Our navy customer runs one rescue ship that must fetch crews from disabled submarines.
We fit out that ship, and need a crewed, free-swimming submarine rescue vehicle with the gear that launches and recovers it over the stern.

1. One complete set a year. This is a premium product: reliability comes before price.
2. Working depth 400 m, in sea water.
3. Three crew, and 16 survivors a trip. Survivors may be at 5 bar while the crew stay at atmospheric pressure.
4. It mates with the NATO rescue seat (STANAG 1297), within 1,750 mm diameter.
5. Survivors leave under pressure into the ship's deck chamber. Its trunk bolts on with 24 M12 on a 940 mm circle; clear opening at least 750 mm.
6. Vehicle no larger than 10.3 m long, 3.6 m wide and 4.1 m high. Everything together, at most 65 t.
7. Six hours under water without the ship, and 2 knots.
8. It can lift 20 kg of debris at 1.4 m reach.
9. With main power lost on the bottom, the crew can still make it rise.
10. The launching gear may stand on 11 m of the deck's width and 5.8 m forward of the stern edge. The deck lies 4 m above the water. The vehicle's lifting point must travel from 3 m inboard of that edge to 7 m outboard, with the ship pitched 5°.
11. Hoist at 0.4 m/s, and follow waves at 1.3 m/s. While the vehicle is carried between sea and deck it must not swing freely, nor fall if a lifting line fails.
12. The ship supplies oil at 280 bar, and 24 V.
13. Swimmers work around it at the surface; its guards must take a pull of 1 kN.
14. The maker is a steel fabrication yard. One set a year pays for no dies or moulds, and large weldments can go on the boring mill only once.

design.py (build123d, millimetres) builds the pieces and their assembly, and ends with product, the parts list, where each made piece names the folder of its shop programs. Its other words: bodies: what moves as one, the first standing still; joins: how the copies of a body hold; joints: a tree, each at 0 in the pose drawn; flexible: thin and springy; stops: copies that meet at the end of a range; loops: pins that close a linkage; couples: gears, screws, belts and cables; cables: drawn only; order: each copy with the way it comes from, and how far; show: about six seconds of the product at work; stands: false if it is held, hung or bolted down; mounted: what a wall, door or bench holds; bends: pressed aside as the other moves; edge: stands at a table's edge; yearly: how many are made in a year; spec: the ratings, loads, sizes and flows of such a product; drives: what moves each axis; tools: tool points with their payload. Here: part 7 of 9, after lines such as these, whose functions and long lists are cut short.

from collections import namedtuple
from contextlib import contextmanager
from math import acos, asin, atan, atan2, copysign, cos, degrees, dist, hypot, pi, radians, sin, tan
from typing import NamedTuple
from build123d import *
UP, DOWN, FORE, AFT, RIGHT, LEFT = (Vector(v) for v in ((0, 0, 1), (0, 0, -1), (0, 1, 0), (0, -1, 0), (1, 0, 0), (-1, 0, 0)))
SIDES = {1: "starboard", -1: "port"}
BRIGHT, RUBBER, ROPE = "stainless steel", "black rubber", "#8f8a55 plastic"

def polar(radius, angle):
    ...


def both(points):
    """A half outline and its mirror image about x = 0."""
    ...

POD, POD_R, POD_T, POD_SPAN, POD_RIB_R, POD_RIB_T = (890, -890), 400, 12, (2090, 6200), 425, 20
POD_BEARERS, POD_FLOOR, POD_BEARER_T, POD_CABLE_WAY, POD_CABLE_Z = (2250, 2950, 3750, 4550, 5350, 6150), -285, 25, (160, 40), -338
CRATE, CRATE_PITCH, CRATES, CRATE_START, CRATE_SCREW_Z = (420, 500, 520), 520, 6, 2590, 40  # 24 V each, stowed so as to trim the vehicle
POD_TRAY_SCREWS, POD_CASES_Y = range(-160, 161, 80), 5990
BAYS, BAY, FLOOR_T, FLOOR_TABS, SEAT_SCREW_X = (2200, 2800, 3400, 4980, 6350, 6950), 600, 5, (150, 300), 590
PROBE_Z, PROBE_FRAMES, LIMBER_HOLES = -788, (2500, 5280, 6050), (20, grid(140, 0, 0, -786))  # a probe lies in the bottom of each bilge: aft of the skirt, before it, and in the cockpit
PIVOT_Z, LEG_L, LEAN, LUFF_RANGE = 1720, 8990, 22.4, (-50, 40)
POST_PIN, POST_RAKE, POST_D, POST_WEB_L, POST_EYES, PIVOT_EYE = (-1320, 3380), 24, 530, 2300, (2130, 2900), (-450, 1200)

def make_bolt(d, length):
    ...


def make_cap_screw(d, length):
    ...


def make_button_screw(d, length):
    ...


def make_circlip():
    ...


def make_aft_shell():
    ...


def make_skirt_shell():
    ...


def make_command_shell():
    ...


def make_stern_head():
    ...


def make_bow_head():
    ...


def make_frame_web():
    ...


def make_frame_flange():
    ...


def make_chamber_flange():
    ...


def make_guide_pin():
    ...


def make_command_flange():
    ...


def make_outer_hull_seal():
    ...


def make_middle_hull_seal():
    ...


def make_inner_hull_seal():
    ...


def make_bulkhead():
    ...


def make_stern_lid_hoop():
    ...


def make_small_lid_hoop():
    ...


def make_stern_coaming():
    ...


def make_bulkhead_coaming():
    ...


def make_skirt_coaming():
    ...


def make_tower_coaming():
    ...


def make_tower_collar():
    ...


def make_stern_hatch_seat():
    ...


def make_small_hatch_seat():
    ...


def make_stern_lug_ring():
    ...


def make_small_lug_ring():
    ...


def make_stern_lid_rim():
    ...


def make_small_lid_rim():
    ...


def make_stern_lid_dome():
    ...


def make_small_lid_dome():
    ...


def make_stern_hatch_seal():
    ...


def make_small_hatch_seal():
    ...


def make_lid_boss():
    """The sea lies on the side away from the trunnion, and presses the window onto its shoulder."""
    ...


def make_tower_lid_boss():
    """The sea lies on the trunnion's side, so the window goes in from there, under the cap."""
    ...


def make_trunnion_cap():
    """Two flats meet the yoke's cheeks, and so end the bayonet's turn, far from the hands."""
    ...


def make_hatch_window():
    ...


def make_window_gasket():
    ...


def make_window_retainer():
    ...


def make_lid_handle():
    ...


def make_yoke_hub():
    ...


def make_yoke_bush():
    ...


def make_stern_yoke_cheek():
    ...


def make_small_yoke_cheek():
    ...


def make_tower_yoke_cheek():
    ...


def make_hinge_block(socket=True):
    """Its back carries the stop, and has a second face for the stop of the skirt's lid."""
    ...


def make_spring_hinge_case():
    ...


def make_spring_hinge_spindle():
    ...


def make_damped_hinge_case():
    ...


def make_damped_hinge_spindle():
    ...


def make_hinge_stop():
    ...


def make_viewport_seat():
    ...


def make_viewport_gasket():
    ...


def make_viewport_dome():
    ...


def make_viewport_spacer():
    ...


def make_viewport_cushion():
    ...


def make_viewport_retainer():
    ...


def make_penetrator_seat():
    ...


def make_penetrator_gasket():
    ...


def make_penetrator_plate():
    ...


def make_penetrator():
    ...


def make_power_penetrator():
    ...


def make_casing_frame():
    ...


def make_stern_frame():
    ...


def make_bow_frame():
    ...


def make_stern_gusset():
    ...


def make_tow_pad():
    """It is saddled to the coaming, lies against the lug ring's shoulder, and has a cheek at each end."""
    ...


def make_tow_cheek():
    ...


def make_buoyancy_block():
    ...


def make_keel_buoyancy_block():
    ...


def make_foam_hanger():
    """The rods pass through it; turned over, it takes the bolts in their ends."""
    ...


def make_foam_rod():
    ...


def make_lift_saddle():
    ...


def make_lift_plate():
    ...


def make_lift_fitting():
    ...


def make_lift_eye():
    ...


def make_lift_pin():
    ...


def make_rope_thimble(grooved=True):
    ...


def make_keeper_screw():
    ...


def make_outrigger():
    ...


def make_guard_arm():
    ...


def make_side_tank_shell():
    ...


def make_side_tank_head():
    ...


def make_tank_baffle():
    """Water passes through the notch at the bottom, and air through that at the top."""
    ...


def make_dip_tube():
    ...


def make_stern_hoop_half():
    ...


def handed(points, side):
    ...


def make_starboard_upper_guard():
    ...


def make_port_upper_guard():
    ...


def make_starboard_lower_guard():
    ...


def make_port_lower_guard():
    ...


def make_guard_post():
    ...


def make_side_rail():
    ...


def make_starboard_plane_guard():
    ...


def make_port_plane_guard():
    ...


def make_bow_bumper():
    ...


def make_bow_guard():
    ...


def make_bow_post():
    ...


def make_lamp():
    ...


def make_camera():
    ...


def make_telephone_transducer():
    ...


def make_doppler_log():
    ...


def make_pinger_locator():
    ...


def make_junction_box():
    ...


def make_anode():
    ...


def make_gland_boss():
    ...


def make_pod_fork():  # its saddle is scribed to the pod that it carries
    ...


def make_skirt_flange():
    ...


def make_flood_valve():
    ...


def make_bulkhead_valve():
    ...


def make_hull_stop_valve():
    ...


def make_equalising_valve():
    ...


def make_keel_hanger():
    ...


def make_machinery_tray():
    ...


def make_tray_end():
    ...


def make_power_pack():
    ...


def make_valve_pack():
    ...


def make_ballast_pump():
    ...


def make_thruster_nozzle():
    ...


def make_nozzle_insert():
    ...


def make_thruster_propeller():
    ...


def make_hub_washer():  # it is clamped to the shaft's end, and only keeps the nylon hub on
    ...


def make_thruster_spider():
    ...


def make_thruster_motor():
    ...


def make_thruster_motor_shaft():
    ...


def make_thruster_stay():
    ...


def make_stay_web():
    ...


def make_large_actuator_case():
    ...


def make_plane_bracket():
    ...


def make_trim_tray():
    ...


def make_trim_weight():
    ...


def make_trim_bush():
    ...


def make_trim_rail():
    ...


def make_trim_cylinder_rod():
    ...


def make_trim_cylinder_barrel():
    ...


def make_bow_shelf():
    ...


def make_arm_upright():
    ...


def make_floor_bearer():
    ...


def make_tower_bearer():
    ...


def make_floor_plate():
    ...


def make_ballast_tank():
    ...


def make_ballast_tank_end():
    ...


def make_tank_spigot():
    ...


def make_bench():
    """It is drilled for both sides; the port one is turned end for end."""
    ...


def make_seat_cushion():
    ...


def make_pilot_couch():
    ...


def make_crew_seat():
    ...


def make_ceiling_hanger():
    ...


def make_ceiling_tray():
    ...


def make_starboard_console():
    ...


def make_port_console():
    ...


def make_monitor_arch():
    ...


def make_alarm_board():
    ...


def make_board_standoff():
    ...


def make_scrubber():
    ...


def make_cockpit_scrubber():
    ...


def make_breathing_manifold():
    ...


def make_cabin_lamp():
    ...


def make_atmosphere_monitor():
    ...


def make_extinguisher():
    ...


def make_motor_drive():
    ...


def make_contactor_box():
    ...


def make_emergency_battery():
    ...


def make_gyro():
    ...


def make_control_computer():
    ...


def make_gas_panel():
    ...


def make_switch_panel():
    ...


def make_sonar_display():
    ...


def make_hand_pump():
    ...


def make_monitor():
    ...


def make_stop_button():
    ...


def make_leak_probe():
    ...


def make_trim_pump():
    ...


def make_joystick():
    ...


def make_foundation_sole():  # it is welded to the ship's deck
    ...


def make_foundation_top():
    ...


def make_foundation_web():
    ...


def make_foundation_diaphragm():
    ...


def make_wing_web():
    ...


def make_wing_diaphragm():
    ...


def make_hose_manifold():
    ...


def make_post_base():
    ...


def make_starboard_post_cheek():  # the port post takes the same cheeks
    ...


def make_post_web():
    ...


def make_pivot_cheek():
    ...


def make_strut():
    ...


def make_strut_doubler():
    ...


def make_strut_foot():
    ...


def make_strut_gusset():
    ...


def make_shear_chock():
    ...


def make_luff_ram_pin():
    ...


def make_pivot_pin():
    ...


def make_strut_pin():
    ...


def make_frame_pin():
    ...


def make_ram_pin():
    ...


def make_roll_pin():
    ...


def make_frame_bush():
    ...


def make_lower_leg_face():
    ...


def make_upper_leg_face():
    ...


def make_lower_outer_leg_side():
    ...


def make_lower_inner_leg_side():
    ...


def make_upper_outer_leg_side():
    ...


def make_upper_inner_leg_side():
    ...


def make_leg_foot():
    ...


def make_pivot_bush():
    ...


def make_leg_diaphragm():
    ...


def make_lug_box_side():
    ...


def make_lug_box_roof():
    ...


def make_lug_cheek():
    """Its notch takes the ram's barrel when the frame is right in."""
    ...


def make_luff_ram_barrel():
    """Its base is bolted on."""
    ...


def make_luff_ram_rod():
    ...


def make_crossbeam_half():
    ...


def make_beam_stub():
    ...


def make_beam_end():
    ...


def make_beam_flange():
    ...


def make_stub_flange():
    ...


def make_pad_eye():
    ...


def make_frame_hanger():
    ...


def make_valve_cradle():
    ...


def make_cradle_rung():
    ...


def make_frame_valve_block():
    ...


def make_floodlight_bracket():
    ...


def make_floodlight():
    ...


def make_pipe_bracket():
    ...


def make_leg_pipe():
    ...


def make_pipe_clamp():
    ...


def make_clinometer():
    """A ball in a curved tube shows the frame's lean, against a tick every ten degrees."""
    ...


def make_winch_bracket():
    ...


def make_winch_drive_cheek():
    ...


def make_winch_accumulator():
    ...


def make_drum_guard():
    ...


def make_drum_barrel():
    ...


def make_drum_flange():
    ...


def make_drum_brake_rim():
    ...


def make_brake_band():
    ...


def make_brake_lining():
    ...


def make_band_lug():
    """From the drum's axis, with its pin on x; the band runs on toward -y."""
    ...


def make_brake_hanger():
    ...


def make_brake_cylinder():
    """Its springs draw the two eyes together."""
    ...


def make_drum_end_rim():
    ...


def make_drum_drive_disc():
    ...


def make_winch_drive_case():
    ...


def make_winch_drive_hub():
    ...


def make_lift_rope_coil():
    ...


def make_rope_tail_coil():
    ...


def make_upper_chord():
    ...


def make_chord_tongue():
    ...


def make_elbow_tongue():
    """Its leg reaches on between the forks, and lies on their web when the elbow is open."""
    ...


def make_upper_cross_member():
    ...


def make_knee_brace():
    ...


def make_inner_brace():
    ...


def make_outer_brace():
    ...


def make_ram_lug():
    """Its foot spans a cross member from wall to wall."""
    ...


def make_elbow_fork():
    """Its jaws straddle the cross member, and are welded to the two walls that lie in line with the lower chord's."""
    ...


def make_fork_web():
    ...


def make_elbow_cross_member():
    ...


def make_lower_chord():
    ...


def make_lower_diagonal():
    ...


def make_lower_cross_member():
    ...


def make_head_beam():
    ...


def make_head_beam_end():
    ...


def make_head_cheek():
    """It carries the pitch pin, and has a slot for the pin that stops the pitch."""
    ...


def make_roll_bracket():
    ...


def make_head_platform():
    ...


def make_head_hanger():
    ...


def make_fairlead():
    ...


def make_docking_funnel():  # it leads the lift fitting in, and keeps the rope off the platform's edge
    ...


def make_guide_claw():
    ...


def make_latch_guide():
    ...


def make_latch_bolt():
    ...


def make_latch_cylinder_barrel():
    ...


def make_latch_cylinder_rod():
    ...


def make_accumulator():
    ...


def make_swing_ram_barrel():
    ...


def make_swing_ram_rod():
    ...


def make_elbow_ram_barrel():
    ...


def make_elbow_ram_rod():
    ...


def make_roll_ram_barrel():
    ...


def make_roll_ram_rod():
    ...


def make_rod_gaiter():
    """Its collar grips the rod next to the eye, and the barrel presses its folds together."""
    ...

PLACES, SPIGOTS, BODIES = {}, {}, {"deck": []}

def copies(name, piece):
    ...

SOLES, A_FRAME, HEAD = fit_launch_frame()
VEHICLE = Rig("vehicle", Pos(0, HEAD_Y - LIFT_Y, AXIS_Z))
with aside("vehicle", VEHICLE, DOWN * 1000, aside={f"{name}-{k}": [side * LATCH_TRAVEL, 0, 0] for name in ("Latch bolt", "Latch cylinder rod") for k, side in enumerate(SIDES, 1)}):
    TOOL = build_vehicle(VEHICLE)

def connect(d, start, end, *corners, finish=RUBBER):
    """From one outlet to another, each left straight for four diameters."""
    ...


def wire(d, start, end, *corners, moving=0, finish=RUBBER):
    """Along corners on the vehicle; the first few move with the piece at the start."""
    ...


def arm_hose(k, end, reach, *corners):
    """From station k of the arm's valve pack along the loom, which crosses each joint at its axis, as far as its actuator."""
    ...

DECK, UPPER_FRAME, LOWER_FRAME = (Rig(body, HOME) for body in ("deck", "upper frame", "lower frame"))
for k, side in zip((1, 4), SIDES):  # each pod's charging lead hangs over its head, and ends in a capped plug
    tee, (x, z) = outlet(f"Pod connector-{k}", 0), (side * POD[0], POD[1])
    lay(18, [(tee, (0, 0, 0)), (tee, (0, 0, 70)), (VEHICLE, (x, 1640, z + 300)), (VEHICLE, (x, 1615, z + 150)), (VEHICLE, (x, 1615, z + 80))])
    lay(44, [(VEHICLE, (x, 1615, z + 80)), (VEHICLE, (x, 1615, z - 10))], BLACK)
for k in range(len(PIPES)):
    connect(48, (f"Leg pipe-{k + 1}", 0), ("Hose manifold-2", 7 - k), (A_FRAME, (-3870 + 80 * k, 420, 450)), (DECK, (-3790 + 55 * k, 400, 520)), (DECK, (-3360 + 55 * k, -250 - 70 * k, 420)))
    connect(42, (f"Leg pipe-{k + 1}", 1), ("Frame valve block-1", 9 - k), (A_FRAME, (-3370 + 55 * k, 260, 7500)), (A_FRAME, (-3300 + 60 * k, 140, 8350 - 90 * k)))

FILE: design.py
for k in range(2):
    connect(42, ("Frame valve block-1", 14 - k), ("Winch drive case-1", 1 - k), (A_FRAME, (-1750, -430, 8480 - 70 * k)), (A_FRAME, (-1330, -480, 8450 - 70 * k)), (A_FRAME, (-1420, -200, 8100 - 110 * k)))
    over = [[(A_FRAME, Vector(x, *polar(radius, angle)) + UP * LEG_L) for radius, angle in ((440, 195), (440, 150), (440, 105), (430, 62 - 9 * k))] for x in (-1290 - 60 * k, 1240 + 60 * k)]
    connect(42, ("Winch drive case-1", 3 - k), ("Winch drive case-2", 3 - k), *over[0], *over[1][::-1])  # the two motors work in parallel
    for n, side in enumerate(SIDES, 1):
        barrel_rig, (y, z) = DECK.moved(body=f"{SIDES[side]} luff ram barrel"), POST_PIN
        connect(38, (f"Luff ram barrel-{n}", k), (f"Hose manifold-{n}", 1 - k), (barrel_rig, (side * (4480 + 60 * k), y + 550 + 60 * k, z - 50)), (DECK, (side * (4850 + 40 * k), y + 520, z - 900)),
                (DECK, (side * (4850 + 40 * k), -1200, 1100)), (DECK, (side * (4850 + 40 * k), -1400, 300 - 50 * k)), (DECK, (side * 3680, -1380, 300 - 50 * k)))
    across_deck = [(DECK, (x, -1000 - 60 * k, 20)) for x in (3450, -3450)]
    connect(38, ("Hose manifold-1", 1 - k), ("Hose manifold-2", 1 - k), *across_deck)  # it ties the like sides of the two luff rams together
    connect(18, ("Swing ram barrel-2", k), ("Frame valve block-1", 10 + k), (UPPER_FRAME, (-1750, 5000 - 300 * k, 7800 + 330 * k)), (A_FRAME, (-1850 + 60 * k, 200, 7300)), (A_FRAME, (-1880 + 50 * k, 0, 8050)))
    connect(18, ("Swing ram barrel-1", k), ("Frame valve block-1", 15 + k), (UPPER_FRAME, (1750, 5000 - 300 * k, 7800 + 330 * k)), (UPPER_FRAME, (1750, 4600, 8750 + 30 * k)), (UPPER_FRAME, (1750, 5190, 8990 + 30 * k)),
            (UPPER_FRAME, (-1800, 5190, 8990 + 30 * k)), (A_FRAME, (-1850 + 50 * k, 500, 7600)), (A_FRAME, (-1850 + 50 * k, 120, 8050)))
    connect(16, (f"Latch cylinder barrel-{k + 1}", 0), ("Frame valve block-1", 17 + k), (HEAD, (400 - 900 * k, 60, -250)), (HEAD, (-300 - 300 * k, 500, -200)), (LOWER_FRAME, (-900 - 40 * k, 4900, 6350)),
            (LOWER_FRAME, (-1720 - 30 * k, 5500, 7000)), (LOWER_FRAME, (-1750 - 30 * k, 6100, 7550)), (UPPER_FRAME, (-1700 - 30 * k, 5700, 8000)), (UPPER_FRAME, (-1680 - 30 * k, 4500, 9150)), (A_FRAME, (-1800, 400, 8300 + 70 * k)))
connect(16, ("Brake cylinder-1", 0), ("Frame valve block-1", 12), (A_FRAME, (-640, 440, 8590)), (A_FRAME, (-850, 690, 8510)), (A_FRAME, (-1110, 190, 8680)), (A_FRAME, (-1490, -50, 8420)))
connect(20, ("Winch accumulator-1", 0), ("Winch drive case-2", 0), (A_FRAME, (1300, -330, 7900)))
ELBOW_LOOP = [(950, 5560, 7400), (820, 5540, 7800), (600, 5560, 7790)]
connect(14, ("Elbow ram barrel-1", 0), ("Elbow ram barrel-2", 0), *((UPPER_FRAME, spot) for spot in both(ELBOW_LOOP)))
connect(14, ("Elbow ram barrel-2", 1), ("Frame valve block-1", 0), (UPPER_FRAME, (-1400, 5480, 7480)), (UPPER_FRAME, (-1760, 5560, 7900)), (UPPER_FRAME, (-1760, 4500, 9100)),
        (A_FRAME, (-2000, 420, 8350)), (A_FRAME, (-2670, 420, 8250)))
connect(16, ("Roll ram barrel-1", 0), ("Accumulator-1", 0), (HEAD, (900, -480, 400)), (HEAD, (500, -500, 440)), (HEAD, (-150, -470, 250)))
connect(16, ("Roll ram barrel-2", 0), ("Accumulator-1", 0), (HEAD, (-500, -440, 400)), (HEAD, (-280, -450, 300)))
connect(16, ("Accumulator-1", 0), ("Latch cylinder barrel-2", 0), (HEAD, (-300, -440, 330)), (HEAD, (-430, -470, 250)), (HEAD, (-430, -460, -250)), (HEAD, (-445, -150, -260)))
connect(12, ("Frame valve block-1", 19), ("Floodlight-1", 0), (A_FRAME, (-1900, 400, 8750)), (A_FRAME, (-1850, 390, 9150)), (A_FRAME, (-1750, 120, 9360)), (A_FRAME, (2650, 120, 9350)),
        (A_FRAME, (2800, 420, 9150)), (A_FRAME, (2850, 380, 8700)))

# Batteries: five crates in series give 120 V, the sixth 24 V.
for n, (side, traction, instrument) in enumerate(zip(SIDES, (1, 4), (2, 3)), 1):
    inside, plug = VEHICLE.moved(Pos(side * POD[0], 0, POD[1])), f"Battery plug-{n}"
    crates = [f"Battery crate-{CRATES * (n - 1) + k + 1}" for k in range(CRATES)]
    for crate, following in zip(crates[:4], crates[1:]):
        wire(16, (crate, 1), (following, 0))
    poles = [(16, (f"Traction fuse-{n}", 0), 0, traction), (16, (crates[4], 1), 5, traction), (12, (f"Instrument fuse-{n}", 0), 5, instrument), (12, (crates[5], 1), 6, instrument)]
    for k, (d, pole, station, connector) in enumerate(poles):
        lane, way = (130 + 20 * k, 285 - 8 * k), side * (20 * k - 30)
        run = [(lane[0], CRATE_START + (station - 0.25) * CRATE_PITCH, lane[1]), (lane[0], POD_CASES_Y - 130, lane[1]), (0, POD_CASES_Y - 92 + 23 * k, POD_FLOOR + 100)]
        connect(d, pole, (plug, 8 - k), *((inside, spot) for spot in run))
        tail = [(way, POD_SPAN[0] - 90, 0), (way, POD_SPAN[0] - 70, POD_CABLE_Z), (way, POD_SPAN[1] + 80, POD_CABLE_Z), (way, POD_SPAN[1] + 80, POD_FLOOR + 70)]
        connect(d, (f"Pod connector-{connector}", 1), (plug, k + 1), *((inside, spot) for spot in tail))
    connect(6, (f"Hydrogen sensor-{n}", 0), (plug, 0), *((inside, (x, POD_SPAN[1] + 220, z)) for x, z in ((-220, 100), (220, 0), (-150, -150))))  # long enough to set the cover down
wire(32, ("Pod connector-1", 0), ("Power penetrator-3", 0), (810, 1970, -280), (820, 2250, -340), (850, 2350, -430), (840, 4580, -430), (835, 4770, -400), (835, 5500, -390), (900, 5660, -220), (1100, 6050, -160))
wire(16, ("Pod connector-2", 0), ("Penetrator-4", 0), (980, 1830, -400), (920, 2060, -450), (870, 2310, -400), (860, 5530, -360), (980, 5860, -190))
wire(32, ("Pod connector-4", 0), ("Power penetrator-5", 0), (-780, 1710, -400), (-850, 3280, -380), (-870, 5610, -410), (-1160, 5980, -120))
wire(16, ("Pod connector-3", 0), ("Penetrator-7", 0), (-1040, 1860, -400), (-860, 2220, -420), (-860, 5550, -380), (-960, 5960, -120))

# 120 V: through the contactors to the drives, and out to the propulsors and power packs
wire(20, ("Power penetrator-3", 1), ("Contactor box-1", 5), (730, 6350, 310), (660, 6410, 440))
wire(20, ("Power penetrator-5", 1), ("Contactor box-1", 6), (-490, 6320, 590), (10, 6280, 640), (230, 6350, 610))
wire(18, ("Contactor box-1", 15), ("Motor drive-1", 14))
wire(18, ("Contactor box-1", 9), ("Motor drive-2", 13), (120, 6310, 630), (-30, 6290, 630), (-520, 6310, 480), (-540, 6320, 450))
wire(18, ("Power penetrator-2", 1), ("Motor drive-1", 0), (690, 6440, -70))
wire(18, ("Power penetrator-1", 1), ("Motor drive-1", 1), (610, 6530, -130))
wire(18, ("Power penetrator-6", 1), ("Motor drive-2", 5), (-780, 6440, -100))

wire(18, ("Power penetrator-4", 1), ("Motor drive-2", 6), (-720, 6440, -110))
wire(22, ("Power penetrator-7", 0), ("Power penetrator-2", 0), (860, 1040, -10), (870, 2950, 120), (860, 4490, 130), (870, 5260, 150), (810, 5780, 330), (970, 5880, 260))
wire(22, ("Power penetrator-8", 0), ("Power penetrator-6", 0), (-850, 1040, -30), (-870, 3020, 130), (-860, 4440, 130), (-870, 5260, 150), (-800, 5800, 320), (-960, 5890, 250))
wire(10, ("Penetrator-10", 0), ("Penetrator-3", 0), (870, 1040, 20), (880, 2950, 150), (880, 4490, 160), (880, 5260, 170), (830, 5780, 350), (970, 5880, 290))
wire(10, ("Penetrator-11", 0), ("Penetrator-8", 0), (-870, 1040, 0), (-890, 3020, 160), (-880, 4440, 160), (-880, 5260, 170), (-820, 5800, 350), (-970, 5890, 280))
wire(8, ("Penetrator-3", 1), ("Motor drive-1", 3), (650, 6490, -100))
wire(8, ("Penetrator-8", 1), ("Motor drive-2", 7), (-650, 6500, -100))
wire(26, ("Power pack-2", 0), ("Power penetrator-1", 0), (270, 3040, -800), (270, 3160, -830), (450, 4150, -710), (470, 6290, -700), (730, 6470, -480), (1000, 6460, -200))
wire(26, ("Power pack-1", 0), ("Power penetrator-4", 0), (-230, 2360, -810), (-260, 3190, -830), (-480, 4090, -750), (-460, 5220, -730), (-470, 6420, -700), (-700, 6520, -500), (-1010, 6270, -210))

# 24 V and signals inside the hull
wire(12, ("Penetrator-4", 1), ("Switch panel-1", 5), (560, 6400, 450), (230, 6350, 610), (10, 6280, 640))
wire(12, ("Penetrator-7", 1), ("Switch panel-1", 13), (-650, 6010, 210))
wire(10, ("Emergency battery-1", 13), ("Emergency battery-2", 0), (40, 7800, -80), (-290, 8020, -190))
wire(10, ("Emergency battery-1", 9), ("Switch panel-1", 6), (560, 6820, 460), (220, 6360, 610), (70, 6300, 630))
wire(10, ("Emergency battery-2", 4), ("Switch panel-1", 16), (-540, 6770, 440), (-490, 6670, 480), (-430, 6610, 440), (-410, 6560, 390))
wire(10, ("Control computer-1", 8), ("Switch panel-1", 14), (-530, 6300, 490), (-350, 6380, 410))
wire(8, ("Sonar display-1", 10), ("Control computer-1", 3), (-520, 6010, 110), (-550, 6040, 140), (-570, 6360, 190))
wire(8, ("Gyro-1", 6), ("Control computer-1", 4), (-610, 6710, 190))
wire(8, ("Monitor-1", 14), ("Control computer-1", 11), (-550, 6960, 440))
wire(8, ("Monitor-2", 0), ("Monitor-1", 1))
wire(8, ("Monitor-3", 0), ("Monitor-2", 1))
wire(8, ("Joystick-1", 3), ("Motor drive-1", 2), (400, 7180, -280), (390, 7210, -320), (490, 7180, -400), (570, 6620, -230))
wire(8, ("Joystick-2", 3), ("Motor drive-2", 17), (-530, 7340, 110))
wire(8, ("Motor drive-1", 10), ("Control computer-1", 7), (590, 6400, 420), (10, 6250, 650), (-650, 6440, 440))
wire(8, ("Motor drive-2", 2), ("Control computer-1", 5), (-660, 6690, 210), (-700, 6660, 170), (-670, 6590, 200))
wire(12, ("Penetrator-5", 1), ("Control computer-1", 0), (550, 6400, 460), (260, 6370, 610), (0, 6270, 630), (-170, 6330, 610))
wire(12, ("Penetrator-2", 1), ("Control computer-1", 1), (540, 6390, 440), (520, 6390, 460), (-10, 6290, 630), (-140, 6320, 610))
wire(12, ("Penetrator-6", 1), ("Control computer-1", 2), (-680, 6500, 430))
wire(8, ("Alarm board-1", 0), ("Switch panel-1", 7), (510, 6700, 540), (200, 6340, 610), (40, 6300, 630))
wire(8, ("Alarm board-1", 1), ("Stop button-1", 0), (590, 6960, 350), (520, 7080, 470))
wire(8, ("Alarm board-1", 2), ("Contactor box-1", 14), (610, 6900, 310))
wire(6, ("Alarm board-1", 3), ("Penetrator-1", 0), (520, 6700, 550), (190, 6260, 600), (-440, 6070, 530))
wire(6, ("Alarm board-1", 5), ("Penetrator-7", 1), (480, 6670, 570), (220, 6360, 610), (70, 6300, 630), (-580, 6270, 430))
wire(6, ("Alarm board-1", 6), ("Penetrator-4", 1), (680, 6820, 270), (660, 6440, 20))
wire(6, ("Alarm board-1", 4), ("Leak probe-3", 2), (680, 6830, 50), (660, 6660, -100), (650, 6560, -380), (420, 6300, -630), (230, 6120, -762))
wire(10, ("Penetrator-1", 0), ("Switch panel-1", 12))
wire(10, ("Penetrator-1", 1), ("Scrubber-2", 0), (-620, 5590, 530), (-300, 5180, 600), (-170, 4640, 540))
wire(8, ("Scrubber-2", 2), ("Cabin lamp-2", 1))
wire(8, ("Cabin lamp-2", 0), ("Atmosphere monitor-1", 0), (-80, 3800, 600), (-80, 3200, 580))
wire(8, ("Atmosphere monitor-1", 0), ("Scrubber-1", 6), (-60, 2870, 600), (-50, 2490, 600))
wire(8, ("Scrubber-1", 2), ("Cabin lamp-1", 0), (-80, 1570, 620))
wire(6, ("Leak probe-2", 3), ("Penetrator-1", 1), (-130, 5240, -780), (-70, 5230, -786), (-70, 5340, -786), (-380, 5360, -660), (-570, 5390, -530), (-640, 5560, -360), (-740, 5600, -100), (-720, 5610, 280), (-600, 5600, 320))
wire(6, ("Leak probe-1", 3), ("Atmosphere monitor-1", 1), *((x, PROBE_FRAMES[0] - 60, z) for x, z in (polar(780, -angle) for angle in range(105, 211, 15))), (-440, 2440, 480), (-300, 2700, 520), (-150, 3100, 540))  # its alarm goes on to the pilots
wire(8, ("Cockpit scrubber-1", 0), ("Emergency battery-1", 7), (520, 7020, 490), (580, 7050, 390))
wire(8, ("Atmosphere monitor-2", 0), ("Emergency battery-2", 3), (-530, 7330, 60), (-610, 7220, 140))
wire(10, ("Penetrator-9", 1), ("Control computer-1", 6))

# 24 V and signals outside, from the three junction boxes
wire(16, ("Junction box-1", 0), ("Penetrator-6", 0), (40, 1900, -1110), (40, 1960, -1120), (60, 2560, -1130), (-110, 2820, -990), (-190, 2900, -1020), (-220, 3220, -940), (-460, 4140, -810), (-450, 6600, -790), (-800, 6600, -420), (-980, 6340, -160))
wire(16, ("Junction box-2", 0), ("Penetrator-2", 0), (380, 3900, 900), (380, 4500, 900), (560, 4740, 720), (810, 4820, 350), (830, 5000, 330), (850, 5830, 320))
wire(16, ("Junction box-3", 0), ("Penetrator-5", 0), (400, 7330, 810), (490, 7250, 820), (690, 7225, 620), (830, 7225, 330), (900, 7000, 300))
wire(10, ("Valve pack-1", 8), ("Junction box-1", 4), (-10, 2590, -1050), (40, 1880, -1090), (130, 1830, -1080))
wire(10, ("Valve pack-2", 8), ("Junction box-1", 1), (10, 2480, -1040), (30, 1880, -1050))
wire(10, ("Valve pack-3", 8), ("Junction box-1", 2), (60, 2530, -940), (40, 1850, -1020))
wire(10, ("Valve pack-4", 8), ("Penetrator-9", 0), (200, 8540, -560), (10, 8310, -460), (-620, 7700, -490), (-870, 7280, -290), (-950, 6400, 40))
wire(10, ("Doppler log-1", 3), ("Junction box-1", 3), (-10, 2450, -1250), (30, 2450, -1170), (80, 1860, -1170), (170, 1820, -1100))
wire(10, ("Telephone transducer-1", 1), ("Junction box-1", 5), (20, 2510, -1240), (20, 2420, -1200), (50, 1910, -1150), (120, 1810, -1100))
wire(10, ("Pinger locator-1", 1), ("Junction box-1", 6), (110, 1560, -1120))
wire(14, ("Penetrator-12", 0), ("Junction box-1", 9), (480, 4310, -1040), (340, 2970, -930), (350, 1820, -1060))
wire(8, ("Camera-1", 3), ("Penetrator-12", 1))
wire(8, ("Lamp-3", 0), ("Penetrator-12", 1))
wire(8, ("Lamp-4", 0), ("Penetrator-12", 1))
wire(10, ("Camera-2", 0), ("Junction box-2", 1), (-390, 990, 1040), (-910, 990, 540), (-990, 990, 340), (-960, 2730, 340), (-900, 3260, 340), (-700, 3300, 640), (-400, 3310, 850), (0, 3380, 910), (110, 3520, 890))
wire(10, ("Camera-3", 1), ("Junction box-2", 2), (-260, 3490, 1040), (-230, 3520, 1000))
wire(10, ("Telephone transducer-2", 0), ("Junction box-2", 3), (120, 4680, 1010), (140, 4630, 990), (170, 3920, 980))
wire(10, ("VHF aerial-1", 0), ("Junction box-2", 4), (600, 5330, 1030), (690, 4990, 960), (720, 4940, 870), (680, 4890, 870), (440, 4700, 900), (420, 3900, 920))
wire(10, ("Lamp-1", 0), ("Junction box-3", 1), (-620, 7400, 560), (-430, 7350, 730))
wire(10, ("Lamp-2", 0), ("Junction box-3", 2), (600, 7420, 570), (390, 7420, 790))
wire(10, ("Lamp-5", 1), ("Junction box-3", 3), (-330, 7600, 1040), (-320, 7580, 1020), (-300, 7550, 1000), (-60, 7450, 980))
wire(10, ("Lamp-6", 4), ("Junction box-3", 4), (370, 7600, 1040), (280, 7540, 990), (30, 7460, 900))
wire(10, ("Lamp-7", 0), ("Junction box-3", 5), (-310, 8450, -540), (-420, 8170, 20), (-430, 8180, 180), (-260, 7840, 640), (-140, 7610, 790))
wire(10, ("Lamp-8", 0), ("Junction box-3", 6), (680, 8330, -400), (450, 8130, 120), (280, 7920, 560), (150, 7720, 750))
wire(10, ("Camera-4", 0), ("Junction box-3", 7), (-260, 7670, 1040), (-320, 7530, 1030), (-280, 7550, 940))
wire(10, ("Camera-5", 0), ("Junction box-3", 8), (-340, 8420, -560), (-450, 8150, 250), (-260, 7800, 660))
wire(10, ("Sonar head-1", 3), ("Junction box-3", 9), (320, 7650, 1070), (340, 7580, 1060), (320, 7590, 990))

# Hydraulics: each run is a sleeve with flow, return and the sensor's lead
wire(18, ("Power pack-1", 2), ("Valve pack-1", 9), (-320, 2610, -890))
wire(18, ("Power pack-1", 1), ("Valve pack-2", 9), (-40, 2760, -970))
wire(18, ("Power pack-2", 1), ("Valve pack-2", 10), (-40, 2680, -860))
wire(18, ("Power pack-2", 2), ("Valve pack-3", 10), (100, 2600, -870))
wire(20, ("Thruster motor-1", 1), ("Valve pack-2", 0), (300, 1080, -870), (140, 1630, -980), (80, 1780, -950), (50, 2410, -1030))
wire(20, ("Thruster motor-4", 1), ("Valve pack-2", 1), (-330, 7580, 1010), (-460, 7310, 890), (-530, 7240, 720), (-690, 7225, 600), (-830, 7225, 330), (-830, 6700, 300), (-870, 6550, 50), (-780, 6630, -360), (-610, 6490, -590), (-440, 6300, -730), (-450, 4040, -710), (-200, 2960, -1040))
wire(20, ("Thruster motor-2", 1), ("Valve pack-3", 0), (1260, 5080, 500), (1450, 4550, -90), (1460, 4630, -370), (1170, 3950, -560), (870, 3620, -400), (740, 3320, -470), (530, 3310, -650), moving=2)
wire(20, ("Thruster motor-3", 1), ("Valve pack-1", 0), (-960, 4880, 820), (-860, 4900, 870), (-740, 4910, 840), (-730, 4880, 750), (-830, 4780, 350), (-830, 4560, 330), (-810, 3020, 330), (-870, 2280, -50), (-760, 2100, -410), (-500, 2220, -700), (-390, 2440, -760), moving=1)
wire(14, ("Large actuator case-1", 2), ("Valve pack-3", 1), (620, 4800, 660), (800, 4720, 340), (800, 3510, 330), (870, 2910, 120), (850, 2620, -60), (760, 2700, -420), (460, 2920, -720), (400, 2890, -740))
wire(14, ("Large actuator case-2", 0), ("Valve pack-1", 1), (-620, 4800, 660), (-790, 4720, 340), (-790, 3510, 330), (-860, 3020, 160), (-860, 2620, 60), (-840, 2440, -380), (-835, 2300, -395), (-680, 2080, -500), (-540, 2070, -650), (-370, 2430, -800))
wire(14, ("Large actuator case-3", 1), ("Valve pack-3", 2), (970, 5910, -160), (860, 5530, -320), (870, 5460, -360), (810, 3890, -390), (690, 3530, -500), (360, 3100, -800))
wire(14, ("Large actuator case-4", 1), ("Valve pack-1", 7), (-810, 6460, -170), (-800, 6000, -360), (-800, 5900, -410), (-570, 5670, -610), (-510, 5510, -660), (-470, 4100, -720), (-320, 3390, -940), (-140, 3110, -980))
wire(12, ("Swivel ram barrel-1", 0), ("Valve pack-3", 4), (800, 630, -290), (790, 900, -290), (860, 1010, -290), (560, 1970, -650), (180, 2620, -940))
wire(12, ("Swivel ram barrel-2", 0), ("Valve pack-1", 2), (-720, 650, -330), (-760, 740, -270), (-860, 1010, -310), (-580, 1940, -600), (-370, 2370, -800))
wire(14, ("Ballast pump-1", 0), ("Valve pack-1", 6), (-140, 3000, -970))
wire(14, ("Ballast pump-2", 0), ("Valve pack-3", 3))
wire(12, ("Trim cylinder rod-1", 1), ("Valve pack-2", 2), (380, 5050, -960), (460, 4910, -940), (460, 3820, -950), (410, 3320, -920), (180, 2890, -1050))
wire(10, ("Flood valve-5", 0), ("Valve pack-2", 5), (-70, 3190, -1210), (10, 3090, -1070))
wire(10, ("Skirt ejector-1", 0), ("Valve pack-2", 6), (20, 3140, -1170), (20, 2920, -1040))
wire(10, ("Flood valve-1", 3), ("Valve pack-3", 5), (850, 2500, -280), (620, 2660, -570), (420, 2700, -740), (210, 2860, -870))
wire(10, ("Flood valve-2", 3), ("Valve pack-3", 6), (910, 5630, -300), (880, 5550, -340), (860, 5400, -360), (820, 3840, -410), (670, 3500, -520), (360, 3080, -800))
wire(10, ("Flood valve-3", 1), ("Valve pack-1", 3), (-390, 2750, -780))
wire(10, ("Flood valve-4", 1), ("Valve pack-1", 4), (-920, 5620, -340), (-840, 5310, -420), (-830, 5100, -420), (-690, 4730, -500), (-480, 4290, -710))
wire(12, ("Wire cutter-1", 0), ("Valve pack-2", 3), (280, 8480, -740), (650, 8420, -800), (680, 8080, -690), (880, 7420, -510), (810, 7300, -560), (590, 6960, -570), (550, 6690, -680), (420, 5930, -760), (440, 3970, -740), (430, 3160, -750))
wire(12, ("Jet pump-1", 0), ("Valve pack-2", 7), (860, 7450, -560), (540, 6710, -640), (410, 5760, -730), (410, 5260, -770), (460, 3910, -860), (390, 3250, -990))
wire(20, ("Valve pack-4", 9), ("Valve pack-2", 4), (-690, 8000, -690), (-900, 7460, -440), (-790, 7290, -590), (-620, 7180, -610), (-420, 5880, -770), (-460, 4680, -770), (-450, 3810, -800), (-250, 3160, -870))
arm_hose(0, ("Large actuator case-5", 0), 3, (-560, 8990, -630))
arm_hose(1, ("Large actuator case-6", 0), 6, (-420, 8920, -750))
arm_hose(2, ("Large actuator case-7", 1), 7, (-240, 8820, -30))
arm_hose(3, ("Small actuator case-1", 2), 8, (120, 8850, -120))
arm_hose(4, ("Small actuator case-2", 2), 8)
arm_hose(5, ("Wrist roll case-1", 0), 9)
arm_hose(6, ("Small actuator case-3", 0), 9, (510, 8790, -280), (530, 8750, -300))

# Release lines from the hand pump, and gas lines
wire(8, ("Hull stop valve-4", 0), ("Hand pump-1", 0), (670, 5990, 70), (500, 6020, 80), (490, 6080, 100), finish=BRIGHT)
wire(8, ("Hull stop valve-8", 0), ("Hand pump-1", 1), (-250, 5790, 400), (160, 5770, 490), (480, 6030, 120), finish=BRIGHT)
wire(8, ("Pod release-2", 3), ("Hull stop valve-4", 1), (1000, 6300, -230), finish=BRIGHT)
wire(8, ("Pod release-1", 2), ("Pod release-2", 0), (860, 2184, -410), (860, 3020, -400), (860, 5400, -360), (880, 5550, -340), (1180, 5910, -310), (1170, 5990, -300), finish=BRIGHT)
wire(8, ("Pod release-4", 3), ("Hull stop valve-8", 1), (-1010, 6110, -170), finish=BRIGHT)
wire(8, ("Pod release-3", 0), ("Pod release-4", 0), (-860, 2184, -410), (-860, 3370, -400), (-860, 5940, -420), (-870, 6000, -430), finish=BRIGHT)
wire(8, ("Emergency buoy-1", 2), ("Hull stop valve-7", 1), (80, 3990, 1060), (60, 4150, 1050), (90, 4220, 940), (300, 4400, 940), (600, 4720, 720), (860, 4820, 350), (870, 5000, 340), (820, 5780, 320), (800, 5860, 360), finish=BRIGHT)
wire(8, ("Hull stop valve-7", 0), ("Hand pump-1", 2), (470, 6050, 90), finish=BRIGHT)
wire(8, ("Oxygen bottle-1", 0), ("Oxygen bottle-2", 0), (990, 3080, 390), (990, 5350, 370), finish=BRIGHT)
wire(8, ("Oxygen bottle-2", 1), ("Hull stop valve-6", 1), (990, 5860, 300), finish=BRIGHT)
wire(8, ("Oxygen bottle-3", 0), ("Oxygen bottle-4", 0), (-1060, 2960, 360), (-1050, 5400, 370), finish=BRIGHT)
wire(8, ("Oxygen bottle-4", 1), ("Hull stop valve-10", 1), (-1010, 5840, 290), finish=BRIGHT)
wire(8, ("Air bottle-1", 1), ("Air bottle-2", 1), finish=BRIGHT)
wire(8, ("Air bottle-2", 0), ("Hull stop valve-11", 1), (-760, 2650, 1120), (-640, 2810, 1020), (-720, 4960, 900), (-720, 5000, 790), (-720, 5000, 740), (-880, 4980, 340), (-920, 5570, 340), (-990, 5930, 260), finish=BRIGHT)
wire(8, ("Hull stop valve-6", 0), ("Gas panel-1", 0), (650, 6340, 280), (550, 6340, 440), (520, 6320, 450), finish=BRIGHT)
wire(8, ("Hull stop valve-10", 0), ("Gas panel-1", 1), (-40, 6080, 670), finish=BRIGHT)
wire(8, ("Hull stop valve-11", 0), ("Gas panel-1", 2), (-560, 6290, 430), (-500, 6280, 460), finish=BRIGHT)
wire(10, ("Hull stop valve-2", 0), ("Gas panel-1", 13), finish=BRIGHT)
wire(10, ("Hull stop valve-2", 1), ("Breathing manifold-2", 0), (770, 5490, 340), (640, 5340, 270), (650, 4640, 260), (690, 4590, 350), (430, 3830, 650), (310, 3710, 610), (150, 3230, 480), finish=BRIGHT)
wire(10, ("Breathing manifold-2", 11), ("Breathing manifold-1", 0), (-110, 3410, 600), (-120, 3210, 600), finish=BRIGHT)
wire(10, ("Breathing manifold-3", 2), ("Gas panel-1", 4), (-310, 6440, 560), (-170, 6340, 610), (-40, 6290, 620), finish=BRIGHT)
wire(10, ("Hull stop valve-3", 0), ("Gas panel-1", 12), finish=BRIGHT)
wire(10, ("Hull stop valve-5", 0), ("Gas panel-1", 11), finish=BRIGHT)
wire(10, ("Hull stop valve-9", 0), ("Gas panel-1", 3), (-130, 6050, 660), finish=BRIGHT)
wire(10, ("Flood valve-2", 4), ("Hull stop valve-5", 1), finish=BRIGHT)
wire(10, ("Flood valve-4", 4), ("Hull stop valve-9", 1), finish=BRIGHT)
for side, middle, fore, blow, pilot in ((1, 6, 8, 5, ("Valve pack-3", 7)), (-1, 7, 9, 9, ("Valve pack-1", 5))):  # each air tank's blow, and the line that works its valve
    middle, fore, blow = f"Flood valve-{middle}", f"Flood valve-{fore}", (f"Hull stop valve-{blow}", 1)
    wire(10, (middle, 4), blow, *handed([(700, 4790, 700), (880, 4800, 345), (900, 5780, 345)], side), finish=BRIGHT)
    wire(10, (fore, 4), blow, *handed([(720, 5870, 680), (910, 5960, 345)], side), finish=BRIGHT)
    wire(10, (fore, 3), (middle, 1), *handed([(700, 5950, 640), (850, 5870, 355), (850, 4680, 355), (680, 4660, 660)], side))
    wire(10, (middle, 1), pilot, *handed([(660, 4670, 640), (850, 4670, 345), (850, 3300, 345), (895, 3060, 160), (870, 2700, 60), (830, 2600, -300), (560, 2600, -640), (420, 2620, -740), (300, 2660, -900)], side))

# Ballast, skirt and trim water
wire(22, ("Flood valve-1", 4), ("Ballast pump-1", 2), (1070, 2300, -190), (830, 2220, -350), (580, 2030, -620), (40, 2570, -1010))
wire(22, ("Flood valve-3", 4), ("Ballast pump-1", 1), (-1090, 2290, -220), (-760, 2180, -450), (-540, 2000, -640), (-400, 2720, -760), (-370, 2920, -810))
wire(22, ("Flood valve-5", 4), ("Ballast pump-2", 1))
wire(22, ("Skirt ejector-1", 4), ("Ballast pump-2", 2), (140, 3360, -970))
wire(20, (SPIGOTS[BAYS[2], "fore"], 0), ("Trim pump-1", 0), (-350, 3750, -630), (-760, 3760, -230), (-780, 3900, 280), (-360, 3620, 590), (-210, 3530, 530))
wire(20, (SPIGOTS[BAYS[3], "aft"], 0), ("Trim pump-1", 1), (-220, 4590, -700), (-570, 4330, -580), (-690, 4110, -300), (-760, 3840, 280), (-390, 3650, 540), (-140, 3580, 520))
wire(20, (SPIGOTS[BAYS[3], "fore"], 0), ("Bulkhead valve-1", 1))
wire(20, (SPIGOTS[BAYS[4], "aft"], 0), ("Bulkhead valve-1", 0))
wire(8, ("Trim pump-1", 2), ("Cabin lamp-2", 2), (40, 4110, 570))

if __name__ == "__main__":
    assembly = Compound(children=[
        *copies("Foundation sole", make_foundation_sole()),  # Foundation sole
        *copies("Foundation diaphragm", make_foundation_diaphragm()),  # Foundation diaphragm
        *copies("Foundation web", make_foundation_web()),  # Foundation web
        *copies("Wing diaphragm", make_wing_diaphragm()),  # Wing diaphragm
        *copies("Wing web", make_wing_web()),  # Wing web
        *copies("Foundation top", make_foundation_top()),  # Foundation top
        *copies("Hose manifold", make_hose_manifold()),  # Hose manifold
        *copies("Post base", make_post_base()),  # Post base
        *copies("Post web", make_post_web()),  # Post web
        *copies("Starboard post cheek", make_starboard_post_cheek()),  # Starboard post cheek
        *copies("Pivot cheek", make_pivot_cheek()),  # Pivot cheek
        *copies("Pad eye", make_pad_eye()),  # Pad eye
        *copies("Strut foot", make_strut_foot()),  # Strut foot
        *copies("Strut", make_strut()),  # Strut
        *copies("Strut gusset", make_strut_gusset()),  # Strut gusset
        *copies("Shear chock", make_shear_chock()),  # Shear chock
        *copies("Strut doubler", make_strut_doubler()),  # Strut doubler
        *copies("Strut pin", make_strut_pin()),  # Strut pin
        *copies("Bolt M12x35", make_bolt(12, 35)),  # Bolt M12x35
        *copies("Bolt M24x65", make_bolt(24, 65)),  # Bolt M24x65
        *copies("Lower leg face", make_lower_leg_face()),  # Lower leg face
        *copies("Upper leg face", make_upper_leg_face()),  # Upper leg face
        *copies("Lower outer leg side", make_lower_outer_leg_side()),  # Lower outer leg side
        *copies("Lower inner leg side", make_lower_inner_leg_side()),  # Lower inner leg side
        *copies("Upper outer leg side", make_upper_outer_leg_side()),  # Upper outer leg side
        *copies("Upper inner leg side", make_upper_inner_leg_side()),  # Upper inner leg side
        *copies("Leg diaphragm", make_leg_diaphragm()),  # Leg diaphragm
        *copies("Leg foot", make_leg_foot()),  # Leg foot
        *copies("Beam stub", make_beam_stub()),  # Beam stub
        *copies("Beam end", make_beam_end()),  # Beam end
        *copies("Stub flange", make_stub_flange()),  # Stub flange
        *copies("Lug box side", make_lug_box_side()),  # Lug box side
        *copies("Lug cheek", make_lug_cheek()),  # Lug cheek
        *copies("Lug box roof", make_lug_box_roof()),  # Lug box roof
        *copies("Pivot bush", make_pivot_bush()),  # Pivot bush
        *copies("Pivot pin", make_pivot_pin()),  # Pivot pin
        *copies("Pipe bracket", make_pipe_bracket()),  # Pipe bracket
        *copies("Leg pipe", make_leg_pipe()),  # Leg pipe
        *copies("Pipe clamp", make_pipe_clamp()),  # Pipe clamp
        *copies("Clinometer", make_clinometer()),  # Clinometer
        *copies("Crossbeam half", make_crossbeam_half()),  # Crossbeam half
        *copies("Valve cradle", make_valve_cradle()),  # Valve cradle
        *copies("Cradle rung", make_cradle_rung()),  # Cradle rung
        *copies("Floodlight bracket", make_floodlight_bracket()),  # Floodlight bracket
        *copies("Brake hanger", make_brake_hanger()),  # Brake hanger
        *copies("Frame hanger", make_frame_hanger()),  # Frame hanger
        *copies("Winch bracket", make_winch_bracket()),  # Winch bracket
        *copies("Beam flange", make_beam_flange()),  # Beam flange
        *copies("Bolt M20x70", make_bolt(20, 70)),  # Bolt M20x70
        *copies("Frame valve block", make_frame_valve_block()),  # Frame valve block
        *copies("Floodlight", make_floodlight()),  # Floodlight
        *copies("Luff ram barrel", make_luff_ram_barrel()),  # Luff ram barrel
        *copies("Luff ram rod", make_luff_ram_rod()),  # Luff ram rod
        *copies("Luff ram pin", make_luff_ram_pin()),  # Luff ram pin
        *copies("Drum barrel", make_drum_barrel()),  # Drum barrel
        *copies("Drum flange", make_drum_flange()),  # Drum flange
        *copies("Drum brake rim", make_drum_brake_rim()),  # Drum brake rim
        *copies("Drum end rim", make_drum_end_rim()),  # Drum end rim
        *copies("Drum drive disc", make_drum_drive_disc()),  # Drum drive disc
        *copies("Lift rope coil", make_lift_rope_coil()),  # Lift rope coil
        *copies("Rope tail coil", make_rope_tail_coil()),  # Rope tail coil
        *copies("Brake band", make_brake_band()),  # Brake band
        *copies("Band lug", make_band_lug()),  # Band lug
        *copies("Brake lining", make_brake_lining()),  # Brake lining
        *copies("Brake cylinder", make_brake_cylinder()),  # Brake cylinder
        *copies("Winch drive case", make_winch_drive_case()),  # Winch drive case
        *copies("Winch drive hub", make_winch_drive_hub()),  # Winch drive hub
        *copies("Winch drive cheek", make_winch_drive_cheek()),  # Winch drive cheek
        *copies("Winch accumulator", make_winch_accumulator()),  # Winch accumulator
        *copies("Drum guard", make_drum_guard()),  # Drum guard
        *copies("Upper cross member", make_upper_cross_member()),  # Upper cross member
        *copies("Inner brace", make_inner_brace()),  # Inner brace
        *copies("Outer brace", make_outer_brace()),  # Outer brace
        *copies("Upper chord", make_upper_chord()),  # Upper chord
        *copies("Knee brace", make_knee_brace()),  # Knee brace
        *copies("Chord tongue", make_chord_tongue()),  # Chord tongue
        *copies("Elbow tongue", make_elbow_tongue()),  # Elbow tongue
        *copies("Ram lug", make_ram_lug()),  # Ram lug
        *copies("Frame pin", make_frame_pin()),  # Frame pin
        *copies("Swing ram barrel", make_swing_ram_barrel()),  # Swing ram barrel
        *copies("Swing ram rod", make_swing_ram_rod()),  # Swing ram rod
        *copies("Ram pin", make_ram_pin()),  # Ram pin
        *copies("Circlip 40", make_circlip()),  # Circlip 40
        *copies("Elbow cross member", make_elbow_cross_member()),  # Elbow cross member
        *copies("Lower chord", make_lower_chord()),  # Lower chord
        *copies("Lower diagonal", make_lower_diagonal()),  # Lower diagonal
        *copies("Lower cross member", make_lower_cross_member()),  # Lower cross member
        *copies("Head cheek", make_head_cheek()),  # Head cheek
        *copies("Head beam", make_head_beam()),  # Head beam
        *copies("Head beam end", make_head_beam_end()),  # Head beam end
        *copies("Elbow fork", make_elbow_fork()),  # Elbow fork
        *copies("Fork web", make_fork_web()),  # Fork web
        *copies("Roll bracket", make_roll_bracket()),  # Roll bracket
        *copies("Elbow ram barrel", make_elbow_ram_barrel()),  # Elbow ram barrel
        *copies("Elbow ram rod", make_elbow_ram_rod()),  # Elbow ram rod
        *copies("Head platform", make_head_platform()),  # Head platform
        *copies("Latch guide", make_latch_guide()),  # Latch guide
        *copies("Head hanger", make_head_hanger()),  # Head hanger
        *copies("Fairlead", make_fairlead()),  # Fairlead
        *copies("Docking funnel", make_docking_funnel()),  # Docking funnel
        *copies("Guide claw", make_guide_claw()),  # Guide claw
        *copies("Accumulator", make_accumulator()),  # Accumulator
        *copies("Bolt M12x55", make_bolt(12, 55)),  # Bolt M12x55
        *copies("Latch cylinder barrel", make_latch_cylinder_barrel()),  # Latch cylinder barrel
        *copies("Latch cylinder rod", make_latch_cylinder_rod()),  # Latch cylinder rod
        *copies("Latch bolt", make_latch_bolt()),  # Latch bolt
        *copies("Roll pin", make_roll_pin()),  # Roll pin
        *copies("Frame bush", make_frame_bush()),  # Frame bush
        *copies("Roll ram barrel", make_roll_ram_barrel()),  # Roll ram barrel
        *copies("Roll ram rod", make_roll_ram_rod()),  # Roll ram rod
        *copies("Rod gaiter", make_rod_gaiter()),  # Rod gaiter
        *copies("Aft shell", make_aft_shell()),  # Aft shell
        *copies("Skirt shell", make_skirt_shell()),  # Skirt shell
        *copies("Frame flange", make_frame_flange()),  # Frame flange
        *copies("Frame web", make_frame_web()),  # Frame web
        *copies("Floor bearer", make_floor_bearer()),  # Floor bearer
        *copies("Ceiling hanger", make_ceiling_hanger()),  # Ceiling hanger
        *copies("Skirt coaming", make_skirt_coaming()),  # Skirt coaming
        *copies("Small hatch seat", make_small_hatch_seat()),  # Small hatch seat
        *copies("Small lug ring", make_small_lug_ring()),  # Small lug ring
        *copies("Hinge block", make_hinge_block()),  # Hinge block
        *copies("Hinge stop", make_hinge_stop()),  # Hinge stop
        *copies("Skirt flange", make_skirt_flange()),  # Skirt flange
        *copies("Chamber flange", make_chamber_flange()),  # Chamber flange
        *copies("Guide pin", make_guide_pin()),  # Guide pin
        *copies("Stern head", make_stern_head()),  # Stern head
        *copies("Stern coaming", make_stern_coaming()),  # Stern coaming
        *copies("Stern hatch seat", make_stern_hatch_seat()),  # Stern hatch seat
        *copies("Stern lug ring", make_stern_lug_ring()),  # Stern lug ring
        *copies("Stern gusset", make_stern_gusset()),  # Stern gusset
        *copies("Tow pad", make_tow_pad()),  # Tow pad
        *copies("Tow cheek", make_tow_cheek()),  # Tow cheek
        *copies("Stern frame", make_stern_frame()),  # Stern frame
        *copies("Casing frame", make_casing_frame()),  # Casing frame
        *copies("Keel hanger", make_keel_hanger()),  # Keel hanger
        *copies("Lift saddle", make_lift_saddle()),  # Lift saddle
        *copies("Lift plate", make_lift_plate()),  # Lift plate
        *copies("Lift fitting", make_lift_fitting()),  # Lift fitting
        *copies("Lift eye", make_lift_eye()),  # Lift eye
        *copies("Rope thimble", make_rope_thimble()),  # Rope thimble
        *copies("Lift pin", make_lift_pin()),  # Lift pin
        *copies("Keeper screw", make_keeper_screw()),  # Keeper screw
        *copies("Pod fork", make_pod_fork()),  # Pod fork
        *copies("Outrigger", make_outrigger()),  # Outrigger
        *copies("Anode", make_anode()),  # Anode
        *copies("Side tank shell", make_side_tank_shell()),  # Side tank shell
        *copies("Tank baffle", make_tank_baffle()),  # Tank baffle
        *copies("Side tank head", make_side_tank_head()),  # Side tank head
        *copies("Gland boss", make_gland_boss()),  # Gland boss
        *copies("Dip tube", make_dip_tube()),  # Dip tube
        *copies("Stern hoop half", make_stern_hoop_half()),  # Stern hoop half
        *copies("Side rail", make_side_rail()),  # Side rail
        *copies("Starboard lower guard", make_starboard_lower_guard()),  # Starboard lower guard
        *copies("Guard post", make_guard_post()),  # Guard post
        *copies("Starboard upper guard", make_starboard_upper_guard()),  # Starboard upper guard
        *copies("Port lower guard", make_port_lower_guard()),  # Port lower guard
        *copies("Port upper guard", make_port_upper_guard()),  # Port upper guard
        *copies("Flood valve", make_flood_valve()),  # Flood valve
        *copies("Stern lid rim", make_stern_lid_rim()),  # Stern lid rim
        *copies("Stern lid dome", make_stern_lid_dome()),  # Stern lid dome
        *copies("Lid boss", make_lid_boss()),  # Lid boss
        *copies("Tower lid boss", make_tower_lid_boss()),  # Tower lid boss
        *copies("Stern lid hoop", make_stern_lid_hoop()),  # Stern lid hoop
        *copies("Lid handle", make_lid_handle()),  # Lid handle
        *copies("Window gasket", make_window_gasket()),  # Window gasket
        *copies("Hatch window", make_hatch_window()),  # Hatch window
        *copies("Window retainer", make_window_retainer()),  # Window retainer
        *copies("Stern hatch seal", make_stern_hatch_seal()),  # Stern hatch seal
        *copies("Yoke hub", make_yoke_hub()),  # Yoke hub
        *copies("Yoke bush", make_yoke_bush()),  # Yoke bush
        *copies("Stern yoke cheek", make_stern_yoke_cheek()),  # Stern yoke cheek
        *copies("Trunnion cap", make_trunnion_cap()),  # Trunnion cap
        *copies("Cap screw M8x20", make_cap_screw(8, 20)),  # Cap screw M8x20
        *copies("Damped hinge case", make_damped_hinge_case()),  # Damped hinge case
        *copies("Damped hinge spindle", make_damped_hinge_spindle()),  # Damped hinge spindle
        *copies("Cap screw M10x25", make_cap_screw(10, 25)),  # Cap screw M10x25
        *copies("Small lid rim", make_small_lid_rim()),  # Small lid rim
        *copies("Small lid dome", make_small_lid_dome()),  # Small lid dome
        *copies("Small lid hoop", make_small_lid_hoop()),  # Small lid hoop
        *copies("Small hatch seal", make_small_hatch_seal()),  # Small hatch seal
        *copies("Small yoke cheek", make_small_yoke_cheek()),  # Small yoke cheek
        *copies("Spring hinge case", make_spring_hinge_case()),  # Spring hinge case
        *copies("Spring hinge spindle", make_spring_hinge_spindle()),  # Spring hinge spindle
        *copies("Ballast tank", make_ballast_tank()),  # Ballast tank
        *copies("Ballast tank end", make_ballast_tank_end()),  # Ballast tank end
        *copies("Tank spigot", make_tank_spigot()),  # Tank spigot
        *copies("Floor plate", make_floor_plate()),  # Floor plate
        *copies("Button screw M8x16", make_button_screw(8, 16)),  # Button screw M8x16
        *copies("Leak probe", make_leak_probe()),  # Leak probe
        *copies("Bench", make_bench()),  # Bench
        *copies("Seat cushion", make_seat_cushion()),  # Seat cushion
        *copies("Ceiling tray", make_ceiling_tray()),  # Ceiling tray
        *copies("Scrubber", make_scrubber()),  # Scrubber
        *copies("Cockpit scrubber", make_cockpit_scrubber()),  # Cockpit scrubber
        *copies("Extinguisher", make_extinguisher()),  # Extinguisher
        *copies("Atmosphere monitor", make_atmosphere_monitor()),  # Atmosphere monitor
        *copies("Cabin lamp", make_cabin_lamp()),  # Cabin lamp
        *copies("Breathing manifold", make_breathing_manifold()),  # Breathing manifold
        *copies("Trim pump", make_trim_pump()),  # Trim pump
        *copies("Outer hull seal", make_outer_hull_seal()),  # Outer hull seal
        *copies("Middle hull seal", make_middle_hull_seal()),  # Middle hull seal
        *copies("Inner hull seal", make_inner_hull_seal()),  # Inner hull seal
        *copies("Bulkhead", make_bulkhead()),  # Bulkhead
        *copies("Bulkhead coaming", make_bulkhead_coaming()),  # Bulkhead coaming
        *copies("Penetrator", make_penetrator()),  # Penetrator
        *copies("Power penetrator", make_power_penetrator()),  # Power penetrator
        *copies("Bulkhead valve", make_bulkhead_valve()),  # Bulkhead valve

        *copies("Equalising valve", make_equalising_valve()),  # Equalising valve
        *copies("Hull stop valve", make_hull_stop_valve()),  # Hull stop valve
        *copies("Command shell", make_command_shell()),  # Command shell
        *copies("Monitor arch", make_monitor_arch()),  # Monitor arch
        *copies("Tower bearer", make_tower_bearer()),  # Tower bearer
        *copies("Command flange", make_command_flange()),  # Command flange
        *copies("Tower coaming", make_tower_coaming()),  # Tower coaming
        *copies("Tower collar", make_tower_collar()),  # Tower collar
        *copies("Bow head", make_bow_head()),  # Bow head
        *copies("Viewport seat", make_viewport_seat()),  # Viewport seat
        *copies("Bow frame", make_bow_frame()),  # Bow frame
        *copies("Foam hanger", make_foam_hanger()),  # Foam hanger
        *copies("Foam rod", make_foam_rod()),  # Foam rod
        *copies("Penetrator seat", make_penetrator_seat()),  # Penetrator seat
        *copies("Plane bracket", make_plane_bracket()),  # Plane bracket
        *copies("Guard arm", make_guard_arm()),  # Guard arm
        *copies("Starboard plane guard", make_starboard_plane_guard()),  # Starboard plane guard
        *copies("Port plane guard", make_port_plane_guard()),  # Port plane guard
        *copies("Bow bumper", make_bow_bumper()),  # Bow bumper
        *copies("Bow post", make_bow_post()),  # Bow post
        *copies("Bow guard", make_bow_guard()),  # Bow guard
        *copies("Bow shelf", make_bow_shelf()),  # Bow shelf
        *copies("Arm upright", make_arm_upright()),  # Arm upright
        *copies("Tower yoke cheek", make_tower_yoke_cheek()),  # Tower yoke cheek
        *copies("Penetrator gasket", make_penetrator_gasket()),  # Penetrator gasket
        *copies("Penetrator plate", make_penetrator_plate()),  # Penetrator plate
        *copies("Monitor", make_monitor()),  # Monitor
        *copies("Starboard console", make_starboard_console()),  # Starboard console
        *copies("Motor drive", make_motor_drive()),  # Motor drive
        *copies("Contactor box", make_contactor_box()),  # Contactor box
        *copies("Emergency battery", make_emergency_battery()),  # Emergency battery
        *copies("Gas panel", make_gas_panel()),  # Gas panel
        *copies("Hand pump", make_hand_pump()),  # Hand pump
        *copies("Stop button", make_stop_button()),  # Stop button
        *copies("Joystick", make_joystick()),  # Joystick
        *copies("Board standoff", make_board_standoff()),  # Board standoff
        *copies("Cap screw M3x8", make_cap_screw(3, 8)),  # Cap screw M3x8
        *copies("Alarm board", make_alarm_board()),  # Alarm board
        *copies("Port console", make_port_console()),  # Port console
        *copies("Control computer", make_control_computer()),  # Control computer
        *copies("Gyro", make_gyro()),  # Gyro
        *copies("Switch panel", make_switch_panel()),  # Switch panel
        *copies("Sonar display", make_sonar_display()),  # Sonar display
        *copies("Pilot couch", make_pilot_couch()),  # Pilot couch
        *copies("Crew seat", make_crew_seat()),  # Crew seat
        *copies("Bolt M20x120", make_bolt(20, 120)),  # Bolt M20x120
        *copies("Viewport gasket", make_viewport_gasket()),  # Viewport gasket
        *copies("Viewport spacer", make_viewport_spacer()),  # Viewport spacer
        *copies("Viewport dome", make_viewport_dome()),  # Viewport dome
        *copies("Viewport cushion", make_viewport_cushion()),  # Viewport cushion
        *copies("Viewport retainer", make_viewport_retainer()),  # Viewport retainer
        *copies("Bolt M12x90", make_bolt(12, 90)),  # Bolt M12x90
        *copies("Machinery tray", make_machinery_tray()),  # Machinery tray
        *copies("Tray end", make_tray_end()),  # Tray end
        *copies("Pinger locator", make_pinger_locator()),  # Pinger locator
        *copies("Junction box", make_junction_box()),  # Junction box
        *copies("Bolt M12x20", make_bolt(12, 20)),  # Bolt M12x20
        *copies("Doppler log", make_doppler_log()),  # Doppler log
        *copies("Telephone transducer", make_telephone_transducer()),  # Telephone transducer
        *copies("Power pack", make_power_pack()),  # Power pack
        *copies("Valve pack", make_valve_pack()),  # Valve pack
        *copies("Ballast pump", make_ballast_pump()),  # Ballast pump
        *copies("Trim tray", make_trim_tray()),  # Trim tray
        *copies("Lamp", make_lamp()),  # Lamp
        *copies("Camera", make_camera()),  # Camera
        *copies("Trim weight", make_trim_weight()),  # Trim weight
        *copies("Trim bush", make_trim_bush()),  # Trim bush
        *copies("Trim cylinder rod", make_trim_cylinder_rod()),  # Trim cylinder rod
        *copies("Trim cylinder barrel", make_trim_cylinder_barrel()),  # Trim cylinder barrel
        *copies("Trim rail", make_trim_rail()),  # Trim rail
        *copies("Thruster stay", make_thruster_stay()),  # Thruster stay
        *copies("Stay web", make_stay_web()),  # Stay web
        *copies("Thruster spider", make_thruster_spider()),  # Thruster spider
        *copies("Thruster motor", make_thruster_motor()),  # Thruster motor
        *copies("Thruster motor shaft", make_thruster_motor_shaft()),  # Thruster motor shaft
        *copies("Cap screw M8x55", make_cap_screw(8, 55)),  # Cap screw M8x55
        *copies("Thruster nozzle", make_thruster_nozzle()),  # Thruster nozzle
        *copies("Nozzle insert", make_nozzle_insert()),  # Nozzle insert
        *copies("Thruster propeller", make_thruster_propeller()),  # Thruster propeller
        *copies("Hub washer", make_hub_washer()),  # Hub washer
        *copies("Buoyancy block", make_buoyancy_block()),  # Buoyancy block
        *copies("Keel buoyancy block", make_keel_buoyancy_block()),  # Keel buoyancy block
        *copies("Large actuator case", make_large_actuator_case()),  # Large actuator case
